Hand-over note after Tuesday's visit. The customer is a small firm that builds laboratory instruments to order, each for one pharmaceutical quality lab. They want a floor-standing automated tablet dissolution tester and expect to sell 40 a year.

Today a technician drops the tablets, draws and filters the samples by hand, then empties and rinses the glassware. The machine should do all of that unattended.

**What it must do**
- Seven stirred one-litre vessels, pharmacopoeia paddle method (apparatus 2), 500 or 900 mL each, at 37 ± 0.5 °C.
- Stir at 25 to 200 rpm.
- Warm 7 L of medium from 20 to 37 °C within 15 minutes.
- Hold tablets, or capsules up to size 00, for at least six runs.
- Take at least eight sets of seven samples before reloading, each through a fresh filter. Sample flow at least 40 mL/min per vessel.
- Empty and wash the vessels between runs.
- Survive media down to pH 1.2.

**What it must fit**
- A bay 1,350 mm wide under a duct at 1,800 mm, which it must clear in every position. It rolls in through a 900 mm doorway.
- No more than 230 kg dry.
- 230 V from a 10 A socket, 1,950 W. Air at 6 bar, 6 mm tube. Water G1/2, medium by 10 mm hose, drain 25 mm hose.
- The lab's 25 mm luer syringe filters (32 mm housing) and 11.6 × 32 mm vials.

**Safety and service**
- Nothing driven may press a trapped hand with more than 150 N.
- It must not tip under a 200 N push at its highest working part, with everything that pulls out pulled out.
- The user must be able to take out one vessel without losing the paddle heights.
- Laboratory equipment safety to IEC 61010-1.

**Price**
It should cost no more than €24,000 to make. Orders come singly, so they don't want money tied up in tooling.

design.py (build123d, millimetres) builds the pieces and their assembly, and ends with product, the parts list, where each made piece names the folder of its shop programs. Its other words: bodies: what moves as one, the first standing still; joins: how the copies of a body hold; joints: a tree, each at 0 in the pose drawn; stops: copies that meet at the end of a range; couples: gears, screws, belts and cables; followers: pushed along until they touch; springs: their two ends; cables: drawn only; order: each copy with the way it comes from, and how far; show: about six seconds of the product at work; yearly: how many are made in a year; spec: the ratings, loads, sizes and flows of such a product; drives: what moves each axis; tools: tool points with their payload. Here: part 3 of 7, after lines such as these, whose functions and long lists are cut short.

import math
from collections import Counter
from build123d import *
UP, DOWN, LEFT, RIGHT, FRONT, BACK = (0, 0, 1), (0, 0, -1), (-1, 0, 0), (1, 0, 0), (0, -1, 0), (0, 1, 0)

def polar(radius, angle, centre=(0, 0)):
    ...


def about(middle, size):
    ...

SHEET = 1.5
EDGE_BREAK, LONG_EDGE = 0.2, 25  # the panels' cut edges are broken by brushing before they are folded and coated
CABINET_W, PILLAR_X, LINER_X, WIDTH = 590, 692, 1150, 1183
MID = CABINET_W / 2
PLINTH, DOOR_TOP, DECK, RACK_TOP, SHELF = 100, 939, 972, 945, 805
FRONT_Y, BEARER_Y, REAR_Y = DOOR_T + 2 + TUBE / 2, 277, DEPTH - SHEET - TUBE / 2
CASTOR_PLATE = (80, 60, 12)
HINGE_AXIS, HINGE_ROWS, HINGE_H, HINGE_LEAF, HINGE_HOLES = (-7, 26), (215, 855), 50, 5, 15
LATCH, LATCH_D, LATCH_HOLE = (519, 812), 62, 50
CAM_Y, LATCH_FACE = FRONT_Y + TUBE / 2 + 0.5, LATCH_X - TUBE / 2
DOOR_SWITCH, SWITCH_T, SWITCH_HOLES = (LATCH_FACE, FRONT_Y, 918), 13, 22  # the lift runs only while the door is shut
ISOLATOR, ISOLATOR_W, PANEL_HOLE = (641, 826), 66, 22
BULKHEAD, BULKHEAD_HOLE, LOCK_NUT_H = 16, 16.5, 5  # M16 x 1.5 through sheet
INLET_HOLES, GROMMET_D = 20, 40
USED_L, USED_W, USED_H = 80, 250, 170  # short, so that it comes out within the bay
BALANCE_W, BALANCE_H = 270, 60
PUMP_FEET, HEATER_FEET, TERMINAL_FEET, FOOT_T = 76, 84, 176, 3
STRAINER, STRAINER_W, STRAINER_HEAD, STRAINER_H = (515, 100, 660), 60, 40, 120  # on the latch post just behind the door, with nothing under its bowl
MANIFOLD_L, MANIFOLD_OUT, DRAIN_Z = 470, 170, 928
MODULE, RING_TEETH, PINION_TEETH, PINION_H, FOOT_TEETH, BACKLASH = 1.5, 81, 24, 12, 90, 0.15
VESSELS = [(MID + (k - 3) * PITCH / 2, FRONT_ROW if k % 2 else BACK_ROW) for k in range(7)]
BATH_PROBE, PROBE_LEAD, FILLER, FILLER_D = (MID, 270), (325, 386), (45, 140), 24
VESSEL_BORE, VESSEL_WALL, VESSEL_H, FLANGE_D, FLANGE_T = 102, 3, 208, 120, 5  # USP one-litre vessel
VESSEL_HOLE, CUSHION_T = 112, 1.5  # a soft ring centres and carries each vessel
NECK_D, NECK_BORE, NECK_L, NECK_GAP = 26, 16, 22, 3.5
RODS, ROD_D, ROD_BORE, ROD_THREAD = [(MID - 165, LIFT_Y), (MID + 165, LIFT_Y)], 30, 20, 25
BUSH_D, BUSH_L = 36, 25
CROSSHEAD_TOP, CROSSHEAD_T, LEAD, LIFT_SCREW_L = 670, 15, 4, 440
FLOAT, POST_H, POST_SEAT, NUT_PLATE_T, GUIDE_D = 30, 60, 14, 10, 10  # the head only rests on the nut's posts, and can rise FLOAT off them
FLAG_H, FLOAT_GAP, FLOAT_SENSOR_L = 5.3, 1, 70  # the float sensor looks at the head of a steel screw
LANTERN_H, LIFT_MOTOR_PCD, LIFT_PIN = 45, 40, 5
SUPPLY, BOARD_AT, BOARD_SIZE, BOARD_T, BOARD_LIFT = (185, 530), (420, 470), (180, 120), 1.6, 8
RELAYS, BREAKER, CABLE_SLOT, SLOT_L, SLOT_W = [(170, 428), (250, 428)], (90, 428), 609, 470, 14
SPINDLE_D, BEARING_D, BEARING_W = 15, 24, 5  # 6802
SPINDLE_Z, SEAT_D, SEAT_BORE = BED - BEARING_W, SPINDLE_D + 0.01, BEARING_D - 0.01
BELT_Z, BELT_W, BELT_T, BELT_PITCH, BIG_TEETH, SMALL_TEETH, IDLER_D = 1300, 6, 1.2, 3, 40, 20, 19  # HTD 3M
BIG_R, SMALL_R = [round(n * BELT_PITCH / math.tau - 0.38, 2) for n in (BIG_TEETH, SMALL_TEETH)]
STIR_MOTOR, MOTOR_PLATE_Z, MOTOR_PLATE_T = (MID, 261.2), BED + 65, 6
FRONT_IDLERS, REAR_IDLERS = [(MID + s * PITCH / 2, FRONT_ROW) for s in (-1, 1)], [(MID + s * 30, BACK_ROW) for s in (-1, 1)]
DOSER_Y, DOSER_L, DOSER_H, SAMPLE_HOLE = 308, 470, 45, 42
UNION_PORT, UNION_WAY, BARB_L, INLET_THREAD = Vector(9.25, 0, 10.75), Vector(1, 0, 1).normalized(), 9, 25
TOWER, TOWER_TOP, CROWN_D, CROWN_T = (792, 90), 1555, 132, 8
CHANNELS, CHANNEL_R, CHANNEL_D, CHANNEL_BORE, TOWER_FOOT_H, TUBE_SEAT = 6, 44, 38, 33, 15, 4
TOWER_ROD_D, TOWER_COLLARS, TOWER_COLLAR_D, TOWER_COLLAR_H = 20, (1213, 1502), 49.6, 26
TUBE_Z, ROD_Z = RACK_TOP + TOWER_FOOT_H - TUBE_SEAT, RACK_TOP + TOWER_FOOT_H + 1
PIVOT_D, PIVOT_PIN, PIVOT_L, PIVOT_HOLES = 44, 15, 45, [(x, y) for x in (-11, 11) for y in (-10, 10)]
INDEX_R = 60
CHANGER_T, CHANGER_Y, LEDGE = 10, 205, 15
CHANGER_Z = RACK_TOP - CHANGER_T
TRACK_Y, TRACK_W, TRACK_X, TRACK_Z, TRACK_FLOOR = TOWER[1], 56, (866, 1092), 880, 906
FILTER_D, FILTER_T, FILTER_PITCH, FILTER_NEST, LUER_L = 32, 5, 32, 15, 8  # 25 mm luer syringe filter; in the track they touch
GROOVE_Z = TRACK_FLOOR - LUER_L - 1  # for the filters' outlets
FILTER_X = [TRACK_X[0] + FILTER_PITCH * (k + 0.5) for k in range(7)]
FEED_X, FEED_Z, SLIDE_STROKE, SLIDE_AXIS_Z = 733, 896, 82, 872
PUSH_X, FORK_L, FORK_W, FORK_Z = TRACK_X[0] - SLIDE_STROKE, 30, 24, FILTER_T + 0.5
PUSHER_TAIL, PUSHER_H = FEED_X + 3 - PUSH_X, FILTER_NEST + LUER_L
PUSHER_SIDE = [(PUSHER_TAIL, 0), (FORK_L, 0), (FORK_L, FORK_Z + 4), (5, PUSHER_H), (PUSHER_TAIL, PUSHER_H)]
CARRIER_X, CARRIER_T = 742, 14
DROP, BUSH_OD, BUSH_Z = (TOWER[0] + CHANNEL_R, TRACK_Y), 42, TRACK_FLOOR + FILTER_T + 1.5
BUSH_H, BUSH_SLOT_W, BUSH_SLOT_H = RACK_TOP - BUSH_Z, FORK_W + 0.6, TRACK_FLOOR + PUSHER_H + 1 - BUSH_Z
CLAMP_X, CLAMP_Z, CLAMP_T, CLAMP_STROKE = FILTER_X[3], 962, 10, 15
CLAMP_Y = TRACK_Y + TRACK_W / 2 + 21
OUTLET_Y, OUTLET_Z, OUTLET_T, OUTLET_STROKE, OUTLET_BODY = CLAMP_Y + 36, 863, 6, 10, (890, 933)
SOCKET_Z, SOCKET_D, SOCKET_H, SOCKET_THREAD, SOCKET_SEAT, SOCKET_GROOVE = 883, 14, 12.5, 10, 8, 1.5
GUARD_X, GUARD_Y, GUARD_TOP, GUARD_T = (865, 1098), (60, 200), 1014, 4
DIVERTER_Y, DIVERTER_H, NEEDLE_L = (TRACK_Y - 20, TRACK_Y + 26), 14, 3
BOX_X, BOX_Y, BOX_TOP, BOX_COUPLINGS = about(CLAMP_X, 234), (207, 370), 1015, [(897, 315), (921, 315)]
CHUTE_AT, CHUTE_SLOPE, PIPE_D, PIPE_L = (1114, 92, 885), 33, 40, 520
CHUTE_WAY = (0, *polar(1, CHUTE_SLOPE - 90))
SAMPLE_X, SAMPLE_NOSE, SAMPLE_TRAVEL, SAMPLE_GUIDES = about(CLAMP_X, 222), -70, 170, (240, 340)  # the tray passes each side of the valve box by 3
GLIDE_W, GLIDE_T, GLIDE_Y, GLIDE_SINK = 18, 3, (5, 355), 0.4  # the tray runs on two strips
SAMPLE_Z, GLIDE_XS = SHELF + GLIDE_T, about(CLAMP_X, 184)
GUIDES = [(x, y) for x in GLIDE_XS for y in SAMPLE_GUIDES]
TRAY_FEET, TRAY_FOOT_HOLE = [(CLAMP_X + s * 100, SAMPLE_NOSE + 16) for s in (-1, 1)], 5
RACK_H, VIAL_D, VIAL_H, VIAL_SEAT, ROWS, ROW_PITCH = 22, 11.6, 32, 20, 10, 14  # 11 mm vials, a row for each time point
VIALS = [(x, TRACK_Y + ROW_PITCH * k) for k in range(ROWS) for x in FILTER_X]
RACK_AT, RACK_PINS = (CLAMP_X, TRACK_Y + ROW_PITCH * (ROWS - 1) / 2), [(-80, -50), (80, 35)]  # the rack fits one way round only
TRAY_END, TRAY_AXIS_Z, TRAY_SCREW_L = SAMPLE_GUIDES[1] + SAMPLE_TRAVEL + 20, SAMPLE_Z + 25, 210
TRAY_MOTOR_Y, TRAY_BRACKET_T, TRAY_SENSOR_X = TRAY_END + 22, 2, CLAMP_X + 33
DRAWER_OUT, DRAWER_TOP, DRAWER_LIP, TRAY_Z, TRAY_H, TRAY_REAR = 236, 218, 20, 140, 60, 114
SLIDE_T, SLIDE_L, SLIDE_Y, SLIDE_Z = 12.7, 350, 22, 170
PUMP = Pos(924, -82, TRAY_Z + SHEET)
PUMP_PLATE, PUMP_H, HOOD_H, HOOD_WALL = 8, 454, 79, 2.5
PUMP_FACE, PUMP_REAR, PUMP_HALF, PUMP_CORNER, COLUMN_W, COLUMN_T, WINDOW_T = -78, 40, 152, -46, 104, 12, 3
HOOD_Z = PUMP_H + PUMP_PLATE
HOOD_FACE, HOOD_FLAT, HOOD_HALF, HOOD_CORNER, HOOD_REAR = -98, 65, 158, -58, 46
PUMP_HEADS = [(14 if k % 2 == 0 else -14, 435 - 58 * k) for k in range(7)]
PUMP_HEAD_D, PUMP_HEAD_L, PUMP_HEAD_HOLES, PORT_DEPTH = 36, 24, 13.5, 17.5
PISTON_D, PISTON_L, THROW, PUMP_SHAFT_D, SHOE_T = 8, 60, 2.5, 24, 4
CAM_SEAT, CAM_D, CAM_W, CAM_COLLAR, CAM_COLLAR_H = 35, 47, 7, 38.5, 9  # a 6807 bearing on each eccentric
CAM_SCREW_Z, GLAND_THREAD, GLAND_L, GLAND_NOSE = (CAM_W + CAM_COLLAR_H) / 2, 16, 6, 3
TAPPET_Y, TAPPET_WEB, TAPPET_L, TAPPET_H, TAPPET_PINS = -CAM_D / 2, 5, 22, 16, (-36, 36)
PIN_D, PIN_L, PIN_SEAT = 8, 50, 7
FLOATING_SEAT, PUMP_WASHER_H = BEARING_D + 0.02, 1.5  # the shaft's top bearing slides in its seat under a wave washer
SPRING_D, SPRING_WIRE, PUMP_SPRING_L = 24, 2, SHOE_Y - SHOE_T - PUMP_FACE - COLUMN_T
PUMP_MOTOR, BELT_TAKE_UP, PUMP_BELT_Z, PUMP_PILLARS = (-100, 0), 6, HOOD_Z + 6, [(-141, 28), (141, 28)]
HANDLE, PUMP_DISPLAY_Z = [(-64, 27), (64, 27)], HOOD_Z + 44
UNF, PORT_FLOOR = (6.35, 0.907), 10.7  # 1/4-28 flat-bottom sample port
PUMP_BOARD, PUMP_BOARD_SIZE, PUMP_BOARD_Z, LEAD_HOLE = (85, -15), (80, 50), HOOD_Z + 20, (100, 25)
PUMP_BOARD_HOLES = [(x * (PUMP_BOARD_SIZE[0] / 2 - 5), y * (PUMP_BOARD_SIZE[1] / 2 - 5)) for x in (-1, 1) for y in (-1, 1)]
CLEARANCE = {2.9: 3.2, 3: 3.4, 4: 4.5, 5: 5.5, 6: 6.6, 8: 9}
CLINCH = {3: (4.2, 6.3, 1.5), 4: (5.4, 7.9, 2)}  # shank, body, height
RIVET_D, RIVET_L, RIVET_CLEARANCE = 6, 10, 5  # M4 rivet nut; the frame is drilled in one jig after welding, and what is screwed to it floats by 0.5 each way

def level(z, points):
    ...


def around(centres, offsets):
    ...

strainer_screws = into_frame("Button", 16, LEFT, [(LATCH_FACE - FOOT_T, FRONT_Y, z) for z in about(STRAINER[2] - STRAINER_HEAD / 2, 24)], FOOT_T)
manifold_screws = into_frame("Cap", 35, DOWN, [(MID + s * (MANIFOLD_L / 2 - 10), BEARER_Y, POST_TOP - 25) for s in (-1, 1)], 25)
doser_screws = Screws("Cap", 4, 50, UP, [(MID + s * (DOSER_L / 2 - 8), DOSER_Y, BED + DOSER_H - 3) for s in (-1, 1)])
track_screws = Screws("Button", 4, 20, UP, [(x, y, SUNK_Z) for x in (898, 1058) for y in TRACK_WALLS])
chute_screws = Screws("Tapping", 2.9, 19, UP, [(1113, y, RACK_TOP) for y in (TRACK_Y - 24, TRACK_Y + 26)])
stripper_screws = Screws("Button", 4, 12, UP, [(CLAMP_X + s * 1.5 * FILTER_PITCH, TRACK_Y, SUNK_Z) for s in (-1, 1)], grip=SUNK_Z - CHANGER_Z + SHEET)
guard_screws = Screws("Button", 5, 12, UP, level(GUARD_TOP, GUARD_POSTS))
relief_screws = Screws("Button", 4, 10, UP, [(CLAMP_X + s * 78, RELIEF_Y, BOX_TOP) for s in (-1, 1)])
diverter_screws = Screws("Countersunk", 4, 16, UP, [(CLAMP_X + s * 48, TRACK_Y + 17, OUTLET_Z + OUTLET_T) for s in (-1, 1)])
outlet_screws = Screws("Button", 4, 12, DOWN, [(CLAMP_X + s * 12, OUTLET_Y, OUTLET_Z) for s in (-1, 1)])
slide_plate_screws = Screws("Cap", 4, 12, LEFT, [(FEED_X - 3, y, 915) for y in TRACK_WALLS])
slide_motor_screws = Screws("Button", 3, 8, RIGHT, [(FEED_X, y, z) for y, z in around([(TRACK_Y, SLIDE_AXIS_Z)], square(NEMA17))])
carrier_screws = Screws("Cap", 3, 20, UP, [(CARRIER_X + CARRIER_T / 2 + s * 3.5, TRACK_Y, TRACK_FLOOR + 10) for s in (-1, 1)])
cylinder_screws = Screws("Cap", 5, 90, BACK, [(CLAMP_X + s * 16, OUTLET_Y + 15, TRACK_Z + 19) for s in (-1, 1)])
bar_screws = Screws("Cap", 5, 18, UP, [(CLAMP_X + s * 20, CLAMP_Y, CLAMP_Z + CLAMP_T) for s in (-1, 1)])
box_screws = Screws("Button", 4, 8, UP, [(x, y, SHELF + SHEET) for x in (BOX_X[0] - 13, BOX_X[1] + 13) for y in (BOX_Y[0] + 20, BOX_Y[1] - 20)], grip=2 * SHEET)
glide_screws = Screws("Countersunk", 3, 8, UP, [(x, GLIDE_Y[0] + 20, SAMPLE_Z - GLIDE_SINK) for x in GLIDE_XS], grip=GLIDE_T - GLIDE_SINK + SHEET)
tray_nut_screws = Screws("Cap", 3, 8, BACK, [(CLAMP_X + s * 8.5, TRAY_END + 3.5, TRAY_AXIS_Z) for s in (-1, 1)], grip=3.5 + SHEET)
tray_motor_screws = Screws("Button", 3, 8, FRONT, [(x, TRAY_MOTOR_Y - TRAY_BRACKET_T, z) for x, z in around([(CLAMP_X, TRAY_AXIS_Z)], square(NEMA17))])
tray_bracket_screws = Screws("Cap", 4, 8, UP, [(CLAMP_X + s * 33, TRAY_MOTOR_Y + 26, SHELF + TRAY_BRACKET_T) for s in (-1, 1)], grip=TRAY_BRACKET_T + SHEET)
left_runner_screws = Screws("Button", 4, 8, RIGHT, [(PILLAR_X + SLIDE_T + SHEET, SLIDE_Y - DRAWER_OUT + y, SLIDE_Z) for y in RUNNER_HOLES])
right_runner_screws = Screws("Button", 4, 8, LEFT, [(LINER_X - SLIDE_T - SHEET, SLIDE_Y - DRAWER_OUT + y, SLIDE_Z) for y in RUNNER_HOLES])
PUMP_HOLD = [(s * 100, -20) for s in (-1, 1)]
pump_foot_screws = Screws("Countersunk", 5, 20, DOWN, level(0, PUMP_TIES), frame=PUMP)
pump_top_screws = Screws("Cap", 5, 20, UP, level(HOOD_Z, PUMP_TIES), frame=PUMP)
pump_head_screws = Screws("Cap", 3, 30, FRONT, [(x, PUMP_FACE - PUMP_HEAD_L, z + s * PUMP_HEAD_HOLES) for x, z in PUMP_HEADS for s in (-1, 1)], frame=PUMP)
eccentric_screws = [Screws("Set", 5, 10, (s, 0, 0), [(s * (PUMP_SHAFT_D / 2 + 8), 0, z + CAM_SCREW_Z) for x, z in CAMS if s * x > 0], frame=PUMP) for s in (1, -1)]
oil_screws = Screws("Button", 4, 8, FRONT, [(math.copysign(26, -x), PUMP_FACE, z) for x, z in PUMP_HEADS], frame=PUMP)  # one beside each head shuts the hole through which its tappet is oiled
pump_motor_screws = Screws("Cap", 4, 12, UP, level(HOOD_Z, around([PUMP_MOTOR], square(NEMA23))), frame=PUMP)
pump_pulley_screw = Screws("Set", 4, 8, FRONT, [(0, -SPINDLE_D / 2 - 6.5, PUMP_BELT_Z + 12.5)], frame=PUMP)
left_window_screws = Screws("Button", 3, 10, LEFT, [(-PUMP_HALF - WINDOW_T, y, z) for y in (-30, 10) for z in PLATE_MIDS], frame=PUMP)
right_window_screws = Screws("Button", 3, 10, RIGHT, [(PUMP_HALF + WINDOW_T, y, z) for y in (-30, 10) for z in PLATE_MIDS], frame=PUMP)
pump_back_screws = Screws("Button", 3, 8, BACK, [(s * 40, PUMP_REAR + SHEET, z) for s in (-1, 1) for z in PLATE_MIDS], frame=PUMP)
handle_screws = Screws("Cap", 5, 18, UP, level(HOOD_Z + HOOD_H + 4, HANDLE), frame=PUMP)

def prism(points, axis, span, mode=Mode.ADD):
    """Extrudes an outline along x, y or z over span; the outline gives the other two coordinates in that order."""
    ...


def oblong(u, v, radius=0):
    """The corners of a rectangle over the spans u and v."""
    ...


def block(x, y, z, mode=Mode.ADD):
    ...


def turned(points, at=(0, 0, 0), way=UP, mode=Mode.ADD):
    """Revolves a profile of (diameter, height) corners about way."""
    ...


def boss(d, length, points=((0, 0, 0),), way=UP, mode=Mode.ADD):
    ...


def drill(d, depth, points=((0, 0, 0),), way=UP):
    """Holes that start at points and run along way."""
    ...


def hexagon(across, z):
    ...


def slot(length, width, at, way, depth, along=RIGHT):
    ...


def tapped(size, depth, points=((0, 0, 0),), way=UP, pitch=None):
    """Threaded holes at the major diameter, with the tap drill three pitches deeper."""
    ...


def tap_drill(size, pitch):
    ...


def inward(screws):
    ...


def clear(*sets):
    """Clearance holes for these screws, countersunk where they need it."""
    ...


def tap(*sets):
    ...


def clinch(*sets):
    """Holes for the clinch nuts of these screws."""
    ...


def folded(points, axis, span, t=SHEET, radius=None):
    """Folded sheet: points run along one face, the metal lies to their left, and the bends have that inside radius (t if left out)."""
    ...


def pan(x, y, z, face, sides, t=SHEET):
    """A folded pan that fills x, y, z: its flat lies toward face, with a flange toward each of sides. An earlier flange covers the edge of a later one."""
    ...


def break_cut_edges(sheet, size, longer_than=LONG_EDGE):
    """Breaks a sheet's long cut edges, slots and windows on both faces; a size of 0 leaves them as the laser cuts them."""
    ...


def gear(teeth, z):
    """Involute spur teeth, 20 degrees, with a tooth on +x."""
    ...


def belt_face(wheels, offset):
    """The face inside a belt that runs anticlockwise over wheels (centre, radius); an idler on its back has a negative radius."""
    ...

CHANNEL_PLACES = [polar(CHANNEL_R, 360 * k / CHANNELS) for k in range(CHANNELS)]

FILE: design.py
def make_drop_bush():
    """Its mouth catches a fresh stack. Its two cheeks reach down beside the fork and hold back every filter but the lowest."""
    with BuildPart() as part:
        turned([(CHANNEL_BORE, 0), (BUSH_OD - 1, 0), (BUSH_OD + 0.05, 1), (BUSH_OD + 0.05, BUSH_H), (CHANNEL_BORE + 4, BUSH_H), (CHANNEL_BORE, BUSH_H - 3)])
        block(about(0, 2 * BUSH_OD), about(0, BUSH_SLOT_W), (0, BUSH_SLOT_H), Mode.SUBTRACT)
    return part.part


def make_filter_track():
    with BuildPart() as part:
        block(TRACK_X, about(TRACK_Y, TRACK_W), (TRACK_Z, CHANGER_Z))
        block(TRACK_X, about(TRACK_Y, FILTER_D + 0.9), (TRACK_FLOOR, CHANGER_Z), Mode.SUBTRACT)
        block(TRACK_X, about(TRACK_Y, 8.4), (GROOVE_Z, TRACK_FLOOR), Mode.SUBTRACT)
        drill(SOCKET_D + 0.5, TRACK_FLOOR - TRACK_Z, [(x, TRACK_Y, TRACK_Z) for x in FILTER_X])
        drill(7, TRACK_W / 2, [(x, TRACK_Y - TRACK_W / 2, TRACK_FLOOR + 6) for x in FILTER_X], BACK)
        tap(track_screws, cylinder_screws)
    return part.part


def make_pusher():
    """Its wedge fork lifts the stack off the lowest filter; the face under the fork then pushes the row on by one place."""
    with BuildPart() as part:
        tail, tip, top = PUSHER_TAIL, FORK_L, PUSHER_H
        prism(PUSHER_SIDE, "y", about(0, FILTER_D + 0.5))
        block((0, tip), about(0, FILTER_D + 0.5), (0, FORK_Z), Mode.SUBTRACT)
        for side in (-1, 1):  # it runs between the drop bush's cheeks and the stripper's legs
            block((tail, tip), about(side * (FORK_W / 2 + 10), 20), (FORK_Z - 0.5, top), Mode.SUBTRACT)
        block((tail, tip), about(0, 8.4), (top - LUER_L - 1, top), Mode.SUBTRACT)
        prism(oblong((-4, tip + 10), about(0, 8.4), 3.5), "z", (FORK_Z - 0.5, top), Mode.SUBTRACT)
        holes = [(x - PUSH_X, 0, 0) for x, y, z in carrier_screws.points]
        drill(3.4, top, holes)
        drill(6.2, top, [(x, y, 10) for x, y, z in holes])
    return part.part


def make_stripper():  # its legs hold the filters down while the nozzles pull out
    with BuildPart() as part:
        start, low = TRACK_X[0] + 0.5, TRACK_FLOOR + FILTER_T + 0.8
        pan((start, TRACK_X[1] - 0.5), about(TRACK_Y, FORK_W + 2 + 2 * SHEET), (low, CHANGER_Z), UP, (FRONT, BACK))
        prism([(start, low), (start + 4, low), (start, low + 2)], "y", about(TRACK_Y, TRACK_W), Mode.SUBTRACT)
        drill(8.5, SHEET, [(x, TRACK_Y, CHANGER_Z) for x in FILTER_X], DOWN)
        clinch(stripper_screws)
    return part.part


def make_nut_carrier():
    with BuildPart() as part:
        neck, top = FEED_Z - 2 - SLIDE_AXIS_Z, TRACK_FLOOR - SLIDE_AXIS_Z
        prism([(-14, -13, 2), (14, -13, 2), (14, neck, 2), (4, neck, 2.2), (4, top), (-4, top), (-4, neck, 2.2), (-14, neck, 2)], "x", (0, CARRIER_T))
        drill(10.4, CARRIER_T, way=RIGHT)
        tapped(3, CARRIER_T, [(0, s * 8.5, 0) for s in (-1, 1)], RIGHT)
        tapped(3, 11.5, [(x - CARRIER_X, 0, top) for x, y, z in carrier_screws.points], DOWN)
    return part.part


def make_slide_plate():
    with BuildPart() as part:
        prism(oblong(about(TRACK_Y, TRACK_W), (SLIDE_AXIS_Z - 22, 924), 3), "x", (FEED_X - 3, FEED_X))
        drill(22.3, 3, [(FEED_X, TRACK_Y, SLIDE_AXIS_Z)], LEFT)
        tapped(5, 3, [(FEED_X, TRACK_Y, 912)], LEFT, 0.5)
        clear(slide_plate_screws, slide_motor_screws)
    return part.part


def make_clamp_bar():
    with BuildPart() as part:
        half = [(106, TRACK_Y - 10, 3), (106, TRACK_Y + 10, 3), (45, TRACK_Y + 10, 6), (45, CLAMP_Y + 17, 3)]
        prism([(CLAMP_X + x, *rest) for x, *rest in half] + [(CLAMP_X - x, *rest) for x, *rest in reversed(half)], "z", (CLAMP_Z, CLAMP_Z + CLAMP_T))
        tapped(10, CLAMP_T, [(x, TRACK_Y, CLAMP_Z) for x in FILTER_X], pitch=1)
        clear(bar_screws)
    return part.part


def make_outlet_bar():  # lifts the diverter and its sockets onto the filters' outlets
    with BuildPart() as part:
        half = [(58, TRACK_Y + 9, 3), (58, DIVERTER_Y[1], 3), (30, OUTLET_Y + 14, 3)]
        prism([(CLAMP_X + x, *rest) for x, *rest in half] + [(CLAMP_X - x, *rest) for x, *rest in reversed(half)], "z", (OUTLET_Z, OUTLET_Z + OUTLET_T))
        clear(diverter_screws, outlet_screws)
    return part.part


def make_outlet_socket():  # its cone pulls a filter up to 2.5 mm onto the nozzle's axis, and its O-ring seals the male luer
    with BuildPart() as part:
        turned([(4.3, 0), (SOCKET_D, 0), (SOCKET_D, SOCKET_H - 0.5), (SOCKET_D - 1, SOCKET_H), (9, SOCKET_H), (4.3, SOCKET_H - 2.35)])
        tapped(SOCKET_THREAD, SOCKET_SEAT - 3, pitch=1)
    return part.part


def make_clamp_guard():
    with BuildPart() as part:
        folded([(GUARD_Y[1], GUARD_TOP), (GUARD_Y[0], GUARD_TOP), (GUARD_Y[0], RACK_TOP)], "x", (GUARD_X[0] + GUARD_T, GUARD_X[1] - GUARD_T), GUARD_T)
        drill(6, GUARD_T, guard_screws.points, DOWN)
    return part.part


def make_guard_side():
    with BuildPart() as part:
        prism([(GUARD_Y[0], RACK_TOP), (GUARD_Y[1], RACK_TOP), (GUARD_Y[1], GUARD_TOP), (GUARD_Y[0], GUARD_TOP, 2 * GUARD_T)], "x", (0, GUARD_T))
    return part.part


def make_guard_rear():  # its slots let the guard lift off over the nozzles' tubes
    with BuildPart() as part:
        y = (GUARD_Y[1] - GUARD_T, GUARD_Y[1])
        block((GUARD_X[0] + GUARD_T, GUARD_X[1] - GUARD_T), y, (RACK_TOP, GUARD_TOP - GUARD_T))
        for x in FILTER_X:
            prism(oblong(about(x, 6), (RACK_TOP - 10, GUARD_TOP - 9), 2.9), "y", y, Mode.SUBTRACT)
    return part.part


def make_valve_box(edge=EDGE_BREAK):
    with BuildPart() as part:
        pan(BOX_X, BOX_Y, (BOX_TOP - 24, BOX_TOP), UP, (LEFT, RIGHT))
        drill(BULKHEAD_HOLE, SHEET, level(BOX_TOP, BOX_COUPLINGS), DOWN)
        clear(relief_screws)
        break_cut_edges(part, edge)
    return part.part


def make_box_side():
    with BuildPart() as part:
        wall, foot = BOX_X[0] + SHEET, SHELF + SHEET
        folded([(wall, BOX_TOP - 4), (wall, foot), (BOX_X[0] - 24, foot)], "y", BOX_Y)
        clear(box_screws)
    return part.part


def make_filter_chute():
    with BuildPart() as part:
        x = (TRACK_X[1] + 0.5, LINER_X - LEDGE - 1)
        prism(oblong(x, (TRACK_Y - 30, TRACK_Y + 32), 3), "z", (TRACK_Z, CHANGER_Z))
        boss(PIPE_D + 6, 45, [CHUTE_AT], CHUTE_WAY)
        block((x[0], x[1] - 2), about(TRACK_Y + 1, 36), (TRACK_FLOOR - LUER_L - 2, CHANGER_Z), Mode.SUBTRACT)
        block((x[0] - 10, x[0]), about(TRACK_Y, 120), (SHELF, CHANGER_Z), Mode.SUBTRACT)
        drill(PIPE_D - 4.4, 70, [Vector(CHUTE_AT) - Vector(CHUTE_WAY) * 24], CHUTE_WAY)
        drill(PIPE_D + 0.3, 30, [Vector(CHUTE_AT) + Vector(CHUTE_WAY) * 25], CHUTE_WAY)
        tap(chute_screws)
    return part.part


def make_chute_pipe():
    with BuildPart() as part:
        boss(PIPE_D, PIPE_L)
        drill(PIPE_D - 4, PIPE_L)
    return part.part


def make_used_bin():  # the grip slot in its outer end lies above the filters
    with BuildPart() as part:
        prism(oblong(about(0, USED_L), about(0, USED_W), 6), "z", (0, USED_H))
        prism(oblong(about(0, USED_L - 6), about(0, USED_W - 6), 3), "z", (3, USED_H), Mode.SUBTRACT)
        slot(90, 22, (USED_L / 2, 0, USED_H - 20), LEFT, 10, BACK)
    return part.part


def make_tower_pivot():
    with BuildPart() as part:
        seat = ROD_Z - RACK_TOP
        turned([(0, 0), (PIVOT_D, 0), (PIVOT_D, seat - 0.5), (PIVOT_D - 1, seat), (PIVOT_PIN - 0.1, seat), (PIVOT_PIN - 0.1, seat + PIVOT_L - 1), (PIVOT_PIN - 2, seat + PIVOT_L), (0, seat + PIVOT_L)])
        tapped(5, 11, level(0, PIVOT_HOLES))
    return part.part


def make_tower_foot():
    with BuildPart() as part:
        gear(FOOT_TEETH, (0, TOWER_FOOT_H))
        drill(PIVOT_D + 0.3, TOWER_FOOT_H)
        drill(4.5, TOWER_FOOT_H, [(*polar(INDEX_R, 360 * (k + 0.5) / CHANNELS), 0) for k in range(CHANNELS)])  # a sensor finds each channel by its hole
        drill(CHANNEL_BORE, TOWER_FOOT_H, level(0, CHANNEL_PLACES))
        drill(CHANNEL_D + 0.2, TUBE_SEAT, level(TOWER_FOOT_H, CHANNEL_PLACES), DOWN)
    return part.part


def make_tower_tube():
    with BuildPart() as part:
        length = TOWER_TOP - CROWN_T + TUBE_SEAT - TUBE_Z
        boss(CHANNEL_D, length)
        drill(CHANNEL_BORE, length)
    return part.part


def make_tower_crown():
    with BuildPart() as part:
        boss(CROWN_D, CROWN_T)
        drill(CHANNEL_BORE, CROWN_T, level(0, CHANNEL_PLACES))
        drill(CHANNEL_D + 0.2, TUBE_SEAT, level(0, CHANNEL_PLACES))
        turned([(0, 0), (6.6, 0), (6.6, CROWN_T - 3.42), (13.44, CROWN_T), (0, CROWN_T)], mode=Mode.SUBTRACT)
    return part.part


def make_tower_rod():
    with BuildPart() as part:
        length = TOWER_TOP - CROWN_T - ROD_Z
        turned([(0, 0), (TOWER_ROD_D - 1, 0), (TOWER_ROD_D, 0.5), (TOWER_ROD_D, length - 0.5), (TOWER_ROD_D - 1, length), (0, length)])
        drill(PIVOT_PIN, PIVOT_L + 3)
        tapped(6, 15, [(0, 0, length)], DOWN)
    return part.part


def make_tower_collar():
    with BuildPart() as part:
        turned([(TOWER_ROD_D + 0.2, 0), (TOWER_COLLAR_D - 2, 0), (TOWER_COLLAR_D, 1), (TOWER_COLLAR_D, TOWER_COLLAR_H - 1), (TOWER_COLLAR_D - 2, TOWER_COLLAR_H), (TOWER_ROD_D + 0.2, TOWER_COLLAR_H)])
        tapped(4, 17, [(0, -TOWER_COLLAR_D / 2, TOWER_COLLAR_H / 2)], BACK)
    return part.part


def make_sample_tray(edge=EDGE_BREAK):
    side = 34
    with BuildPart() as part:
        folded([(SAMPLE_NOSE + 50, SAMPLE_Z + 68), (SAMPLE_NOSE, SAMPLE_Z + 37), (SAMPLE_NOSE, SAMPLE_Z), (SAMPLE_NOSE + 20, SAMPLE_Z)], "x", (SAMPLE_X[0] + 2 * SHEET + 1, SAMPLE_X[1] - 2 * SHEET - 1))
        pan(SAMPLE_X, (SAMPLE_NOSE + 2 * SHEET + 1, TRAY_END), (SAMPLE_Z, SAMPLE_Z + side), DOWN, (LEFT, RIGHT, BACK))
        span = SAMPLE_GUIDES[1] - SAMPLE_GUIDES[0] + SAMPLE_TRAVEL
        for x, y in GUIDES[0::2]:
            slot(span + 8.6, 8.6, (x, y + span / 2, SAMPLE_Z), UP, SHEET, BACK)
        drill(4, SHEET, level(SAMPLE_Z, around([RACK_AT], RACK_PINS)))
        drill(TRAY_FOOT_HOLE, SHEET, level(SAMPLE_Z, TRAY_FEET))
        drill(10.4, SHEET, [(CLAMP_X, TRAY_END, TRAY_AXIS_Z)], FRONT)
        clinch(tray_nut_screws)
        break_cut_edges(part, edge, longer_than=side)
    return part.part


def make_glide_strip():
    with BuildPart() as part:
        block(about(0, GLIDE_W), GLIDE_Y, (0, GLIDE_T))
        drill(CLEARANCE[4], GLIDE_T, [(0, y, 0) for y in SAMPLE_GUIDES])
        d, mouth = glide_screws.hole, 2.24 * glide_screws.size + 2 * GLIDE_SINK
        turned([(0, 0), (d, 0), (d, GLIDE_T - (mouth - d) / 2), (mouth, GLIDE_T), (0, GLIDE_T)], (0, glide_screws.points[0][1], 0), mode=Mode.SUBTRACT)
    return part.part


def make_tray_guide():
    with BuildPart() as part:
        turned([(4.5, 0), (8, 0), (8, SHEET + 0.3), (16, SHEET + 0.3), (16, 5), (4.5, 5)])
    return part.part


def make_tray_bracket():
    with BuildPart() as part:
        face = TRAY_MOTOR_Y - TRAY_BRACKET_T
        folded([(face, TRAY_AXIS_Z + 23), (face, SHELF), (TRAY_MOTOR_Y + 36, SHELF)], "x", about(CLAMP_X, 86), TRAY_BRACKET_T)
        drill(22.3, TRAY_BRACKET_T, [(CLAMP_X, face, TRAY_AXIS_Z)], BACK)
        tapped(5, TRAY_BRACKET_T, [(TRAY_SENSOR_X, face, TRAY_AXIS_Z)], BACK, 0.5)
        clear(tray_motor_screws, tray_bracket_screws)
    return part.part


def make_sample_rack():  # the tray steps one row after another under the diverter's needles
    with BuildPart() as part:
        prism(oblong(about(0, 212), about(0, ROWS * ROW_PITCH + 4), 3), "z", (0, RACK_H))
        drill(VIAL_D + 0.4, VIAL_SEAT, [(x - RACK_AT[0], y - RACK_AT[1], RACK_H) for x, y in VIALS], DOWN)
        drill(4.2, 11, level(0, RACK_PINS))
    return part.part


# ================================================================ drawer and pump
PUMP_PLAN = [(COLUMN_W / 2, PUMP_FACE), (PUMP_HALF, PUMP_CORNER, 4), (PUMP_HALF, PUMP_REAR, 2), (-PUMP_HALF, PUMP_REAR, 2), (-PUMP_HALF, PUMP_CORNER, 4), (-COLUMN_W / 2, PUMP_FACE)]
HOOD_SLANT = math.degrees(math.atan2(HOOD_CORNER - HOOD_FACE, HOOD_HALF - HOOD_FLAT))


def on_hood(side, along, z):
    """A plane on a slanted face of the hood, that far from the crease."""
    x, y = polar(along, HOOD_SLANT, (HOOD_FLAT, HOOD_FACE))
    u, v = polar(1, HOOD_SLANT - 90)
    return Plane((side * x, y, HOOD_Z + z), z_dir=(side * u, v, 0))


PUMP_KNOB, PUMP_LAMPS = on_hood(1, 13, 20), [on_hood(-1, 10, z) for z in (28, 60)]


def make_pump_tray(edge=EDGE_BREAK):
    with BuildPart() as part:
        pan((PILLAR_X + SLIDE_T, LINER_X - SLIDE_T), (SHEET - DRAWER_OUT, TRAY_REAR), (TRAY_Z, TRAY_Z + TRAY_H), DOWN, (FRONT, BACK, LEFT, RIGHT))
        clear(left_runner_screws, right_runner_screws)
        drill(4.5, SHEET, [(PUMP * Pos(x, y)).position for x, y in PUMP_HOLD], DOWN)
        break_cut_edges(part, edge, longer_than=TRAY_H)
    return part.part


def make_drawer_front(edge=EDGE_BREAK):
    with BuildPart() as part:
        pan((PILLAR_X + 2, LINER_X - 2), (-DRAWER_OUT, DRAWER_LIP - DRAWER_OUT), (PLINTH, DRAWER_TOP), FRONT, (LEFT, RIGHT, UP, DOWN))
        break_cut_edges(part, edge)
    return part.part


def make_pump_base():
    with BuildPart() as part:
        prism(PUMP_PLAN, "z", (0, PUMP_PLATE))
        drill(20, PUMP_PLATE)
        drill(SEAT_BORE, BEARING_W, [(0, 0, PUMP_PLATE)], DOWN)
        clear(pump_foot_screws)
        tapped(4, PUMP_PLATE, level(0, PUMP_HOLD))
        tap(left_window_screws, right_window_screws, pump_back_screws)
    return part.part


def make_pump_top():  # the motor slides away from the shaft under its four screws to tension the belt
    with BuildPart() as part:
        prism(PUMP_PLAN, "z", (PUMP_H, HOOD_Z))
        drill(20, PUMP_PLATE, [(0, 0, PUMP_H)])
        drill(FLOATING_SEAT, BEARING_W + PUMP_WASHER_H, [(0, 0, PUMP_H)])
        for width, point in [(38.3, (*PUMP_MOTOR, HOOD_Z)), *[(pump_motor_screws.hole, point) for point in pump_motor_screws.points]]:
            slot(width + BELT_TAKE_UP, width, point, DOWN, PUMP_PLATE)
        drill(18, PUMP_PLATE, [(*LEAD_HOLE, PUMP_H)])  # for the board's leads
        tapped(3, PUMP_PLATE, level(PUMP_H, around([PUMP_BOARD], PUMP_BOARD_HOLES)))
        tapped(5, PUMP_PLATE, level(PUMP_H, HANDLE))
        clear(pump_top_screws)
        tap(left_window_screws, right_window_screws, pump_back_screws)
    return part.part


def make_pump_column():
    with BuildPart() as part:
        block(about(0, COLUMN_W), (PUMP_FACE, PUMP_FACE + COLUMN_T), (PUMP_PLATE, PUMP_H))
        drill(20, COLUMN_T, [(x, PUMP_FACE, z) for x, z in PUMP_HEADS], BACK)
        drill(PIN_D, PIN_SEAT, [(u, PUMP_FACE + COLUMN_T, z) for x, z in PUMP_HEADS for u in TAPPET_PINS], FRONT)
        tapped(3, COLUMN_T, [(x, PUMP_FACE, z) for x, y, z in pump_head_screws.points], BACK)
        tapped(4, COLUMN_T, oil_screws.points, BACK)
        tap(pump_foot_screws, pump_top_screws)
    return part.part


def make_pump_pillar():
    with BuildPart() as part:
        height = PUMP_H - PUMP_PLATE
        turned([(0, 0), (13, 0), (14, 0.5), (14, height - 0.5), (13, height), (0, height)])
        tapped(5, 14)
        tapped(5, 14, [(0, 0, height)], DOWN)
    return part.part


def make_pump_window():
    with BuildPart() as part:
        slope = (PUMP_CORNER - PUMP_FACE) / (PUMP_HALF - COLUMN_W / 2)
        folded([(PUMP_HALF, PUMP_REAR + SHEET), (PUMP_HALF, PUMP_CORNER - 0.3), (COLUMN_W / 2 + 1, PUMP_FACE - 0.3 + slope)], "z", about(0, HOOD_Z - 0.4), WINDOW_T)
        drill(3.4, WINDOW_T, [(PUMP_HALF, y, z - HOOD_Z / 2) for x, y, z in right_window_screws.points], RIGHT)
    return part.part


def make_pump_back(edge=EDGE_BREAK):
    with BuildPart() as part:
        prism(oblong(about(0, 2 * PUMP_HALF - 1), (0.2, HOOD_Z - 0.2), 2), "y", (PUMP_REAR, PUMP_REAR + SHEET))
        drill(BULKHEAD_HOLE, SHEET, [(PUMP_MOTOR[0], PUMP_REAR, 300)], BACK)
        clear(pump_back_screws)
        break_cut_edges(part, edge)
    return part.part


def make_pump_hood():
    def plan(inset):
        half = [(HOOD_FLAT - inset / 5, HOOD_FACE + inset, 20), (HOOD_HALF - inset, HOOD_CORNER + inset * 2 / 3, 10 - inset), (HOOD_HALF - inset, HOOD_REAR - inset, 8 - inset)]
        return half + [(-x, y, r) for x, y, r in reversed(half)]

    with BuildPart() as part:
        prism(plan(0), "z", (HOOD_Z, HOOD_Z + HOOD_H))
        fillet(part.edges().group_by(Axis.Z)[-1], 5)
        prism(plan(HOOD_WALL), "z", (HOOD_Z, HOOD_Z + HOOD_H - 4), Mode.SUBTRACT)
        block(about(0, 82.4), (HOOD_FACE, HOOD_FACE + HOOD_WALL), about(PUMP_DISPLAY_Z, 27.4), Mode.SUBTRACT)
        for plane, d in [(PUMP_KNOB, 7.2), *[(lamp, 5.2) for lamp in PUMP_LAMPS]]:
            drill(d, 5, [plane.origin], -plane.z_dir)
        clear(handle_screws)
    return part.part


def make_pump_head():
    """The piston comes within 1.5 of its bore's end; a check valve seals on the flat floor of each port. 0.25 mL of stroke on 0.13 mL of dead space primes a dry line."""
    with BuildPart() as part:
        turned([(0, -24), (18.9, -24), (19.9, -23.5), (19.9, 0), (PUMP_HEAD_D, 0), (PUMP_HEAD_D, PUMP_HEAD_L - 2), (PUMP_HEAD_D - 4, PUMP_HEAD_L), (0, PUMP_HEAD_L)])
        drill(PISTON_D + 0.05, 42.5, [(0, 0, -24)])
        drill(14, GLAND_L + GLAND_NOSE + 4, [(0, 0, -24)])
        tapped(GLAND_THREAD, GLAND_L, [(0, 0, -24)], pitch=1)
        drill(3.4, PUMP_HEAD_L, [(0, s * PUMP_HEAD_HOLES, 0) for s in (-1, 1)])
        for side in (-1, 1):
            for d, depth in ((UNF[0], 8), (tap_drill(*UNF), PORT_FLOOR), (2, PUMP_HEAD_D / 2)):
                drill(d, depth, [(side * PUMP_HEAD_D / 2, 0, PORT_DEPTH)], (-side, 0, 0))
    return part.part


def make_seal_gland():  # holds the piston's seal in and guides the piston; a pin spanner turns it
    with BuildPart() as part:
        turned([(PISTON_D + 0.05, 0), (GLAND_THREAD, 0), (GLAND_THREAD, GLAND_L), (13.8, GLAND_L), (13.8, GLAND_L + GLAND_NOSE), (PISTON_D + 0.05, GLAND_L + GLAND_NOSE)])
        drill(1.5, 3, [(s * 5.7, 0, 0) for s in (-1, 1)])
    return part.part


def make_tappet():  # slides on two pins and takes the cam's offset, so that the piston is pushed on its axis
    with BuildPart() as part:
        half = [(TAPPET_PINS[1] + 8, 0), (TAPPET_PINS[1] + 8, TAPPET_L), (TAPPET_PINS[1] - 7, TAPPET_L), (TAPPET_PINS[1] - 7, TAPPET_WEB, 3.2)]
        prism(half + [(-x, *rest) for x, *rest in reversed(half)], "y", about(0, TAPPET_H))
        drill(PIN_D + 0.1, TAPPET_L, [(x, 0, 0) for x in TAPPET_PINS])
    return part.part


def make_pump_board():
    with BuildPart() as part:
        block(about(0, PUMP_BOARD_SIZE[0]), about(0, PUMP_BOARD_SIZE[1]), (0, BOARD_T))
        drill(3.2, BOARD_T, level(0, PUMP_BOARD_HOLES))
    return part.part


def make_piston_shoe():
    with BuildPart() as part:
        turned([(0, 0), (7, 0), (9, 1), (SPRING_D + 2, 1), (SPRING_D + 2, SHOE_T), (19, SHOE_T), (19, SHOE_T + 9), (17, SHOE_T + 10), (0, SHOE_T + 10)])
        drill(PISTON_D + 0.05, 10, [(0, 0, SHOE_T)])
    return part.part


def make_piston_spring():
    with BuildPart() as part:
        boss(SPRING_D, PUMP_SPRING_L)
        drill(SPRING_D - 2 * SPRING_WIRE, PUMP_SPRING_L)
    return part.part


def make_eccentric():
    with BuildPart() as part:
        low, top = -CAM_W / 2, CAM_W / 2 + CAM_COLLAR_H
        turned([(0, low), (CAM_SEAT - 1, low), (CAM_SEAT + 0.01, low + 0.5), (CAM_SEAT + 0.01, -low), (CAM_COLLAR, -low), (CAM_COLLAR, top - 0.5), (CAM_COLLAR - 1, top), (0, top)])
        drill(PUMP_SHAFT_D + 0.05, top - low, [(0, -THROW, low)])
        tapped(5, 11, [(0, CAM_COLLAR / 2, CAM_SCREW_Z)], FRONT)
    return part.part


def make_pump_shaft():
    with BuildPart() as part:
        top = PUMP_BELT_Z + 18
        turned([(0, 2), (SPINDLE_D - 1, 2), (SEAT_D, 2.5), (SEAT_D, PUMP_PLATE), (17.5, PUMP_PLATE), (17.5, PUMP_PLATE + 1), (PUMP_SHAFT_D, PUMP_PLATE + 1), (PUMP_SHAFT_D, PUMP_H - 1), (17.5, PUMP_H - 1), (17.5, PUMP_H), (SEAT_D, PUMP_H), (SEAT_D, PUMP_H + BEARING_W), (SPINDLE_D - 0.02, PUMP_H + BEARING_W + 0.5), (SPINDLE_D - 0.02, top - 0.5), (SPINDLE_D - 1, top), (0, top)])
        for screws in (*eccentric_screws, pump_pulley_screw):  # the set screws' tips key into dimples
            drill(screws.size + 0.1, screws.length, screws.points, inward(screws))
    return part.part


# ================================================================ bought parts, drawn to their outer sizes
def make_screw(kind, d, length):
    head = {
        "Cap": [({3: 5.5, 4: 7, 5: 8.5, 6: 10}.get(d), 0), ({3: 5.5, 4: 7, 5: 8.5, 6: 10}.get(d), d), (0, d)],
        "Button": [(1.9 * d, 0), (1.9 * d, 0.1 * d), (1.5 * d, 0.35 * d), (0.8 * d, 0.55 * d), (0, 0.55 * d)],
        "Tapping": [(1.9 * d, 0), (1.9 * d, 0.5 * d), (1.2 * d, 0.8 * d), (0, 0.8 * d)],
        "Countersunk": [(2.24 * d, 0), (0, 0)],
        "Set": [(0, 0)],
    }[kind]
    with BuildPart() as part:
        turned([(0, -length), (0.78 * d, -length), (d, 0.12 * d - length), (d, -0.62 * d if kind == "Countersunk" else 0), *head])
        key = d * (0.5 if kind == "Set" else 0.62)
        prism([polar(key / math.sqrt(3), a) for a in range(0, 360, 60)], "z", (head[-1][1] - 0.45 * d, head[-1][1]), Mode.SUBTRACT)
    return part.part


def make_ring(bore, outside, high, low=0):
    with BuildPart() as part:
        turned([(bore, low), (outside, low), (outside, high), (bore, high)])
    return part.part


def make_lip_seal(shaft, bore, width):
    with BuildPart() as part:
        turned([(shaft + 1, 0), (bore + 0.25, 0), (bore + 0.25, width), (shaft - 0.3, width), (shaft - 0.3, width - 1), (shaft + 1, width - 2)])
    return part.part


def make_edge_trim():
    with BuildPart() as part:
        for grow, z, mode in ((2, (0, 1.5), Mode.ADD), (0.1, (-SHEET, 0), Mode.ADD), (2, (-SHEET - 1.5, -SHEET), Mode.ADD), (-1.5, (-SHEET - 1.5, 1.5), Mode.SUBTRACT)):
            prism(oblong(about(0, SLOT_L + 2 * grow), about(0, SLOT_W + 2 * grow), 5 + grow), "z", z, mode)
    return part.part


def make_grommet(hole, bore, lip, t=SHEET):
    with BuildPart() as part:
        turned([(bore, -t - 2), (hole + lip, -t - 2), (hole + lip, -t), (hole * 1.03, -t), (hole * 1.03, 0), (hole + 4, 0), (hole + 3, 2), (bore, 2)])
    return part.part


def make_mains_inlet():
    """IEC 60320 C14."""
    with BuildPart() as part:
        prism(oblong(about(0, 50), about(0, 23), 6), "z", (0, 3))
        prism(oblong(about(0, 27), about(0, 19.5), 2), "z", (-22, 0))
        prism([(-12, -8), (12, -8), (12, 3.5), (7.5, 8), (-7.5, 8), (-12, 3.5)], "z", (-14, 3), Mode.SUBTRACT)
        for x, y in ((-7, -2), (0, 2), (7, -2)):
            block(about(x, 2), about(y, 4), (-14, 1))
        drill(3.4, 3, [(s * INLET_HOLES, 0, 0) for s in (-1, 1)])
    return part.part


def make_clinch_nut(size):
    shank, body, height = CLINCH[size]
    with BuildPart() as part:
        turned([(size, -0.9), (shank, -0.9), (shank, 0), (body, 0), (body, height), (size, height)])
    return part.part

def make_rivet_nut():  # as it goes into its hole, before it is upset
    with BuildPart() as part:
        turned([(4.3, 0), (RIVET_D, 0), (RIVET_D, RIVET_L), (4, RIVET_L), (4, 4), (4.3, 4)])
    return part.part


def make_pin(d, high, low=0):
    with BuildPart() as part:
        boss(d, high - low, [(0, 0, low)])
    return part.part


def make_o_ring(bore, cord):
    with BuildPart() as part:
        Torus((bore + cord) / 2, cord / 2)
    return part.part


def make_outer_ring(inner, outside, width):
    with BuildPart() as part:
        land = outside - 0.3 * (outside - inner) - 1
        turned([(inner + 0.1, 0.3), (land, 0.3), (land, 0), (outside, 0), (outside, width), (land, width), (land, width - 0.3), (inner + 0.1, width - 0.3)])
    return part.part


def make_lock_nut(thread, across, height):
    with BuildPart() as part:
        hexagon(across, (0, height))
        drill(thread, height)
    return part.part


def make_standoff(size, length):
    with BuildPart() as part:
        hexagon({3: 5.5, 5: 8, 6: 10}[size], (0, length))
        boss(size, 8, way=DOWN)
        drill(size, 14, [(0, 0, length)], DOWN)
    return part.part


def make_round_standoff(length):
    with BuildPart() as part:
        turned([(0, -8), (6, -8), (6, 0), (10, 0), (10, length), (6, length), (6, length - 14), (0, length - 14)])
        for side in (-1, 1):
            block(about(side * 5, 2), about(0, 10), (length - 26, length - 18), Mode.SUBTRACT)
    return part.part


def make_shoulder_screw():  # ISO 7379
    with BuildPart() as part:
        length = POST_H + NUT_PLATE_T + FLOAT
        turned([(0, 13), (8, 13), (8, 0), (GUIDE_D, 0), (GUIDE_D, -length), (16, -length), (16, -length - 7), (0, -length - 7)])
        prism([polar(5 / math.sqrt(3), a) for a in range(0, 360, 60)], "z", (-length - 7, -length - 3), Mode.SUBTRACT)
    return part.part


def make_vessel_ring():
    with BuildPart() as part:
        bore = VESSEL_BORE + 2 * VESSEL_WALL
        turned([(bore, -8), (VESSEL_HOLE - 1, -8), (VESSEL_HOLE + 0.2, -6), (VESSEL_HOLE + 0.2, 0), (FLANGE_D, 0), (FLANGE_D, CUSHION_T), (bore, CUSHION_T)])
    return part.part


def make_tank_probe():
    with BuildPart() as part:
        turned([(0, -100), (6, -100), (6, -10), (10, -10), (10, 0), (15, 0), (15, 16), (0, 16)])
    return part.part


def make_tank_coupling(dip=7):
    with BuildPart() as part:
        turned([(6, -dip), (8, -dip), (8, -6.5), (10, -6.5), (10, 0), (14, 0), (14, 4), (17, 4), (17, 12), (11, 12), (11, 16), (6, 16)])
    return part.part


def make_sensor_flag():
    with BuildPart() as part:
        hexagon(13, (0, FLAG_H))
        turned([(0, -16), (6.8, -16), (8, -15.4), (8, 0), (0, 0)])
    return part.part


def make_door_switch():
    with BuildPart() as part:
        prism(oblong(about(0, 36), about(0, 26), 2), "z", (0, SWITCH_T))
        drill(4.5, SWITCH_T, [(x, 0, 0) for x in about(0, SWITCH_HOLES)])
    return part.part


def make_strainer():
    """Its bowl unscrews downward, with the mesh and the residue in it."""
    with BuildPart() as part:
        half, post = STRAINER_W / 2, LATCH_FACE - STRAINER[0]
        block((-half, post), (-half, half), (-STRAINER_HEAD, 0))
        block((post - FOOT_T, post), (FRONT_Y - 12 - STRAINER[1], -half), (-STRAINER_HEAD, 0))
        turned([(0, -STRAINER_H), (50, -STRAINER_H, 8), (50, -STRAINER_HEAD - 12), (56, -STRAINER_HEAD - 12), (56, -STRAINER_HEAD), (0, -STRAINER_HEAD)])
        boss(10, 15, [(s * 15, half, -STRAINER_HEAD / 2) for s in (-1, 1)], BACK)
        boss(10, 15, [(-half, 0, -STRAINER_HEAD / 2)], LEFT)
        drill(4.5, FOOT_T, [Vector(point) - Vector(STRAINER) for point in strainer_screws.points], RIGHT)
    return part.part


def make_bulkhead(head, grip, bore, thread=BULKHEAD):
    """A fitting with that head profile on a thread that passes a wall."""
    with BuildPart() as part:
        turned([(bore, -grip - 7), (thread, -grip - 7), (thread, 0), *head, (bore, head[-1][1])])
    return part.part


def make_tube_barb():
    with BuildPart() as part:
        turned([(2, -7), (5, -7), (5, 0), (7.5, 0), (7.5, 3), (3, 3), (3.4, 6), (2.6, BARB_L), (2, BARB_L)])
    return part.part


def make_barb():
    with BuildPart() as part:
        turned([(6, -7), (8, -7), (8, -6.5), (10, -6.5), (10, 0), (13, 0), (13, 4), (9, 4), (9, 10), (10, 10), (8, 16), (6, 16)])
    return part.part


def make_bung():
    with BuildPart() as part:
        turned([(0, -10), (FILLER_D - 1, -10), (FILLER_D + 0.7, -7), (FILLER_D + 0.7, 0), (FILLER_D + 6, 0), (FILLER_D + 6, 3), (0, 3)])
    return part.part


def make_tray_foot():
    with BuildPart() as part:
        turned([(0, -18), (8, -18), (10, -16), (10, 0), (TRAY_FOOT_HOLE * 1.03, 0), (TRAY_FOOT_HOLE * 1.03, SHEET + 1), (TRAY_FOOT_HOLE - 1, SHEET + 3), (0, SHEET + 3)])
    return part.part


def make_castor():
    with BuildPart() as part:
        top = PLINTH - CASTOR_PLATE[2]
        turned([(0, 0), (50, 0), (50, 8), (16, 12), (16, 55), (66, 55), (72, 62), (72, top), (12, top), (12, PLINTH), (0, PLINTH)])
        block((-16, 16), (12, 52), (24, 60))
        boss(50, 24, [(-12, 52, 27)], RIGHT)
    return part.part


def make_hinge_leaf(on_post):
    """One half of a lift-off hinge, about its pin."""
    with BuildPart() as part:
        side, wall = 1 if on_post else -1, -HINGE_AXIS[0]
        knuckle = (-HINGE_H / 2, 0) if on_post else (0, HINGE_H / 2)
        hole_y = (FRONT_Y if on_post else 13) - HINGE_AXIS[1]
        block((wall - HINGE_LEAF, wall), sorted((side * 7, hole_y + side * 9)), about(0, HINGE_H))
        block((wall - HINGE_LEAF, wall - 1.5), sorted((0, side * 7)), knuckle)
        boss(12, HINGE_H / 2, [(0, 0, knuckle[0])])
        boss(6 if on_post else 6.1, 20, mode=Mode.ADD if on_post else Mode.SUBTRACT)
        drill(4.5, HINGE_LEAF, [(wall, hole_y, s * HINGE_HOLES) for s in (-1, 1)], LEFT)
    return part.part


def make_latch_body():
    with BuildPart() as part:
        turned([(12.1, -20), (LATCH_HOLE, -20), (LATCH_HOLE, 0), (LATCH_D, 0), (LATCH_D, 2), (LATCH_D - 6, 4), (44, 4), (44, -14), (12.1, -14)])
    return part.part


def make_latch_grip():
    with BuildPart() as part:
        turned([(0, -CAM_Y), (12, -CAM_Y), (12, -14), (43, -14), (43, -8), (0, -8)])
        block(about(0, 8), about(0, 40), (-8, 3))
        drill(5, 10, [(0, 0, -CAM_Y)])
    return part.part


def make_latch_cam():
    with BuildPart() as part:
        prism(oblong((-10, 55), about(0, 20), 6), "z", (0, 3))
        drill(5.5, 3)
    return part.part


def make_isolator_plate():
    with BuildPart() as part:
        prism(oblong(about(0, ISOLATOR_W), about(0, ISOLATOR_W), 3), "z", (0, 6))
        boss(PANEL_HOLE, 12, way=DOWN)
        drill(8.1, 18, [(0, 0, -12)])
    return part.part


def make_isolator_knob():
    with BuildPart() as part:
        turned([(0, -10), (8, -10), (8, 6), (38, 6), (36, 16), (0, 16)])
        prism([(-7, 17, 4), (-8, -38, 4), (8, -38, 4), (7, 17, 4)], "z", (8, 32))
    return part.part


def make_isolator_switch():
    with BuildPart() as part:
        block(about(0, 46), about(0, 56), (-60, 0))
        drill(PANEL_HOLE, 12, way=DOWN)
    return part.part


def lugs(span, along_y=False):
    """The two feet of a bought unit."""
    spans = (about(0, span + 14), about(0, 18))
    block(*spans[:: -1 if along_y else 1], (0, FOOT_T))
    drill(4.5, FOOT_T, [(0, s * span / 2, 0) if along_y else (s * span / 2, 0, 0) for s in (-1, 1)])


def make_unit(width, depth, height, span, along_y=False):
    with BuildPart() as part:
        prism(oblong(about(0, width), about(0, depth), 3), "z", (0, height))
        lugs(span, along_y)
    return part.part


def make_balance():
    with BuildPart() as part:
        prism(oblong(about(0, BALANCE_W), about(0, BALANCE_W), 10), "z", (0, BALANCE_H - 14))
        boss(80, BALANCE_H - 8)
        prism(oblong(about(0, BALANCE_W), about(0, BALANCE_W), 10), "z", (BALANCE_H - 8, BALANCE_H))
        lugs(BALANCE_W + 16)
    return part.part


def make_liquid_pump(motor_d):
    with BuildPart() as part:
        block(about(0, 58), (-50, 10), (0, 70))
        boss(motor_d, 70, [(0, 10, 38)], BACK)
        boss(10, 15, [(s * 16, -35, 70) for s in (-1, 1)])
        lugs(PUMP_FEET)
    return part.part


def make_heater():
    with BuildPart() as part:
        boss(64, 280)
        block(about(0, 50), about(0, 50), (280, 320))
        boss(10, 47, [(0, 0, 50), (0, 0, 250)], BACK)
        lugs(HEATER_FEET)
    return part.part


def make_inlet_valve():
    with BuildPart() as part:
        block(about(0, 58), about(0, 40), (0, 36))
        boss(24, 34, [(s * 15, 6, 36) for s in (-1, 1)])
        boss(10, 15, [(s * 15, -20, 18) for s in (-1, 1)], FRONT)
        lugs(PUMP_FEET)
    return part.part


def make_valve_terminal():
    with BuildPart() as part:
        block(about(0, 160), about(0, 40), (0, 25))
        for k in range(8):
            block(about(19 * (k - 3.5), 15), about(0, 36), (25, 55))
        lugs(TERMINAL_FEET)
    return part.part


def make_waste_manifold():
    with BuildPart() as part:
        block(about(0, MANIFOLD_L), about(0, 25), about(0, 25))
        boss(9, 10, [(x - MID, -12.5, 0) for x, y in VESSELS], FRONT)
        boss(12, 15, [(MANIFOLD_OUT, 0, -12.5)], DOWN)
        drill(4.5, 25, [(x - MID, 0, -12.5) for x, y, z in manifold_screws.points])
    return part.part


def make_vessel():
    inner, outer = VESSEL_BORE / 2, VESSEL_BORE / 2 + VESSEL_WALL
    neck_in, neck_out = [(r, inner - math.sqrt(ball**2 - r**2)) for r, ball in ((NECK_BORE / 2 + 0.8, inner), (NECK_D / 2, outer))]
    with BuildPart() as part:
        with BuildSketch(Plane.XZ):
            with BuildLine():
                Polyline(neck_in, (NECK_BORE / 2, -1.5), (NECK_BORE / 2, 3 - NECK_L), (NECK_BORE / 2 + 1.2, -NECK_L), (NECK_D / 2, -NECK_L), neck_out)
                RadiusArc(neck_out, (outer, inner), -outer)
                Polyline((outer, inner), (outer, VESSEL_H - FLANGE_T), (FLANGE_D / 2, VESSEL_H - FLANGE_T), (FLANGE_D / 2, VESSEL_H), (inner + 1.5, VESSEL_H), (inner, VESSEL_H - 1.5), (inner, inner))
                RadiusArc((inner, inner), neck_in, inner)
            make_face()
        revolve(axis=Axis.Z)
    return part.part


def make_valve_cylinder():
    with BuildPart() as part:
        turned([(0, -75), (22, -75), (22, 0), (16, 0), (16, 12), (6.1, 12), (6.1, -30), (0, -30)])
        block(about(0, 6), (-16, -10), (-60, -35))
    return part.part


def make_valve_rod():
    with BuildPart() as part:
        turned([(0, -30), (6, -30), (6, 13), (4, 13), (4, 4), (0, 4)])
    return part.part


def make_lift_bush():
    with BuildPart() as part:
        turned([(ROD_D + 0.1, -BUSH_L), (BUSH_D, -BUSH_L), (BUSH_D, 0), (BUSH_D + 6, 0), (BUSH_D + 6, 3), (ROD_D + 0.1, 3)])
    return part.part


def make_lift_screw():
    with BuildPart() as part:
        turned([(0, -LIFT_SCREW_L), (16, -LIFT_SCREW_L), (16, -8), (12, -8), (12, 18), (0, 18)])
        drill(LIFT_PIN, 12, [(-6, 0, 9)], RIGHT)
    return part.part


def make_lift_nut():
    with BuildPart() as part:
        turned([(16.1, -10), (48, -10), (48, 0), (28, 0), (28, 25), (16.1, 25)])
        drill(5.5, 10, [(s * 19, 0, 0) for s in (-1, 1)], DOWN)
    return part.part


def make_motor(width, length, pilot, shaft, holes, screw, square_case=False):
    """A motor's case: the flange at z = 0, the body below, the shaft toward +z."""
    with BuildPart() as part:
        if square_case:
            prism(oblong(about(0, width), about(0, width), 4), "z", (-length, 0))
        else:
            boss(width, length, way=DOWN)
        boss(pilot, 1.6)
        drill(shaft + 0.1, 21.6, [(0, 0, -20)])
        drill(screw, 10, level(0, holes), DOWN)
    return part.part


def make_motor_shaft(d, length, flat=True):
    """With a flat toward -y."""
    with BuildPart() as part:
        boss(d, length + 20, [(0, 0, -20)])
        if flat:
            block(about(0, d), (-d, 0.5 - d / 2), (3, length), Mode.SUBTRACT)
    return part.part


def make_pulley(teeth, radius, bore, hub):
    with BuildPart() as part:
        boss(2 * radius, BELT_W + 2, [(0, 0, -1)])
        drill(1.8, BELT_W + 2, [(*polar(radius - 0.3, 360 * k / teeth), -1) for k in range(teeth)])
        boss(2 * radius + 4.5, 1, [(0, 0, -2), (0, 0, BELT_W + 1)])
        boss(hub, 9, [(0, 0, BELT_W + 2)])
        drill(bore, 19, [(0, 0, -2)])
        drill(4, hub / 2, [(0, 0, 12.5)], FRONT)
    return part.part


def make_belt(wheels):
    with BuildPart() as part:
        extrude(belt_face(wheels, BELT_T), BELT_W, dir=UP)
        extrude(belt_face(wheels, 0), BELT_W, dir=UP, mode=Mode.SUBTRACT)
    return part.part


BACK_BEND = -IDLER_D / 2 - BELT_T
STIR_WHEELS = [
    (VESSELS[1], BIG_R), (FRONT_IDLERS[0], BACK_BEND), (VESSELS[3], BIG_R), (FRONT_IDLERS[1], BACK_BEND), (VESSELS[5], BIG_R), (VESSELS[6], BIG_R),
    (VESSELS[4], BIG_R), (REAR_IDLERS[1], BACK_BEND), (STIR_MOTOR, SMALL_R), (REAR_IDLERS[0], BACK_BEND), (VESSELS[2], BIG_R), (VESSELS[0], BIG_R),
]


def make_doser():
    with BuildPart() as part:
        block(about(0, DOSER_L), about(0, 20), (0, DOSER_H - 3))
        for x, y in VESSELS:
            block(about(x - MID, 24), about(0, 18), (DOSER_H - 3, DOSER_H + 15))
        drill(4.5, DOSER_H, [(x - MID, 0, 0) for x, y, z in doser_screws.points])
    return part.part
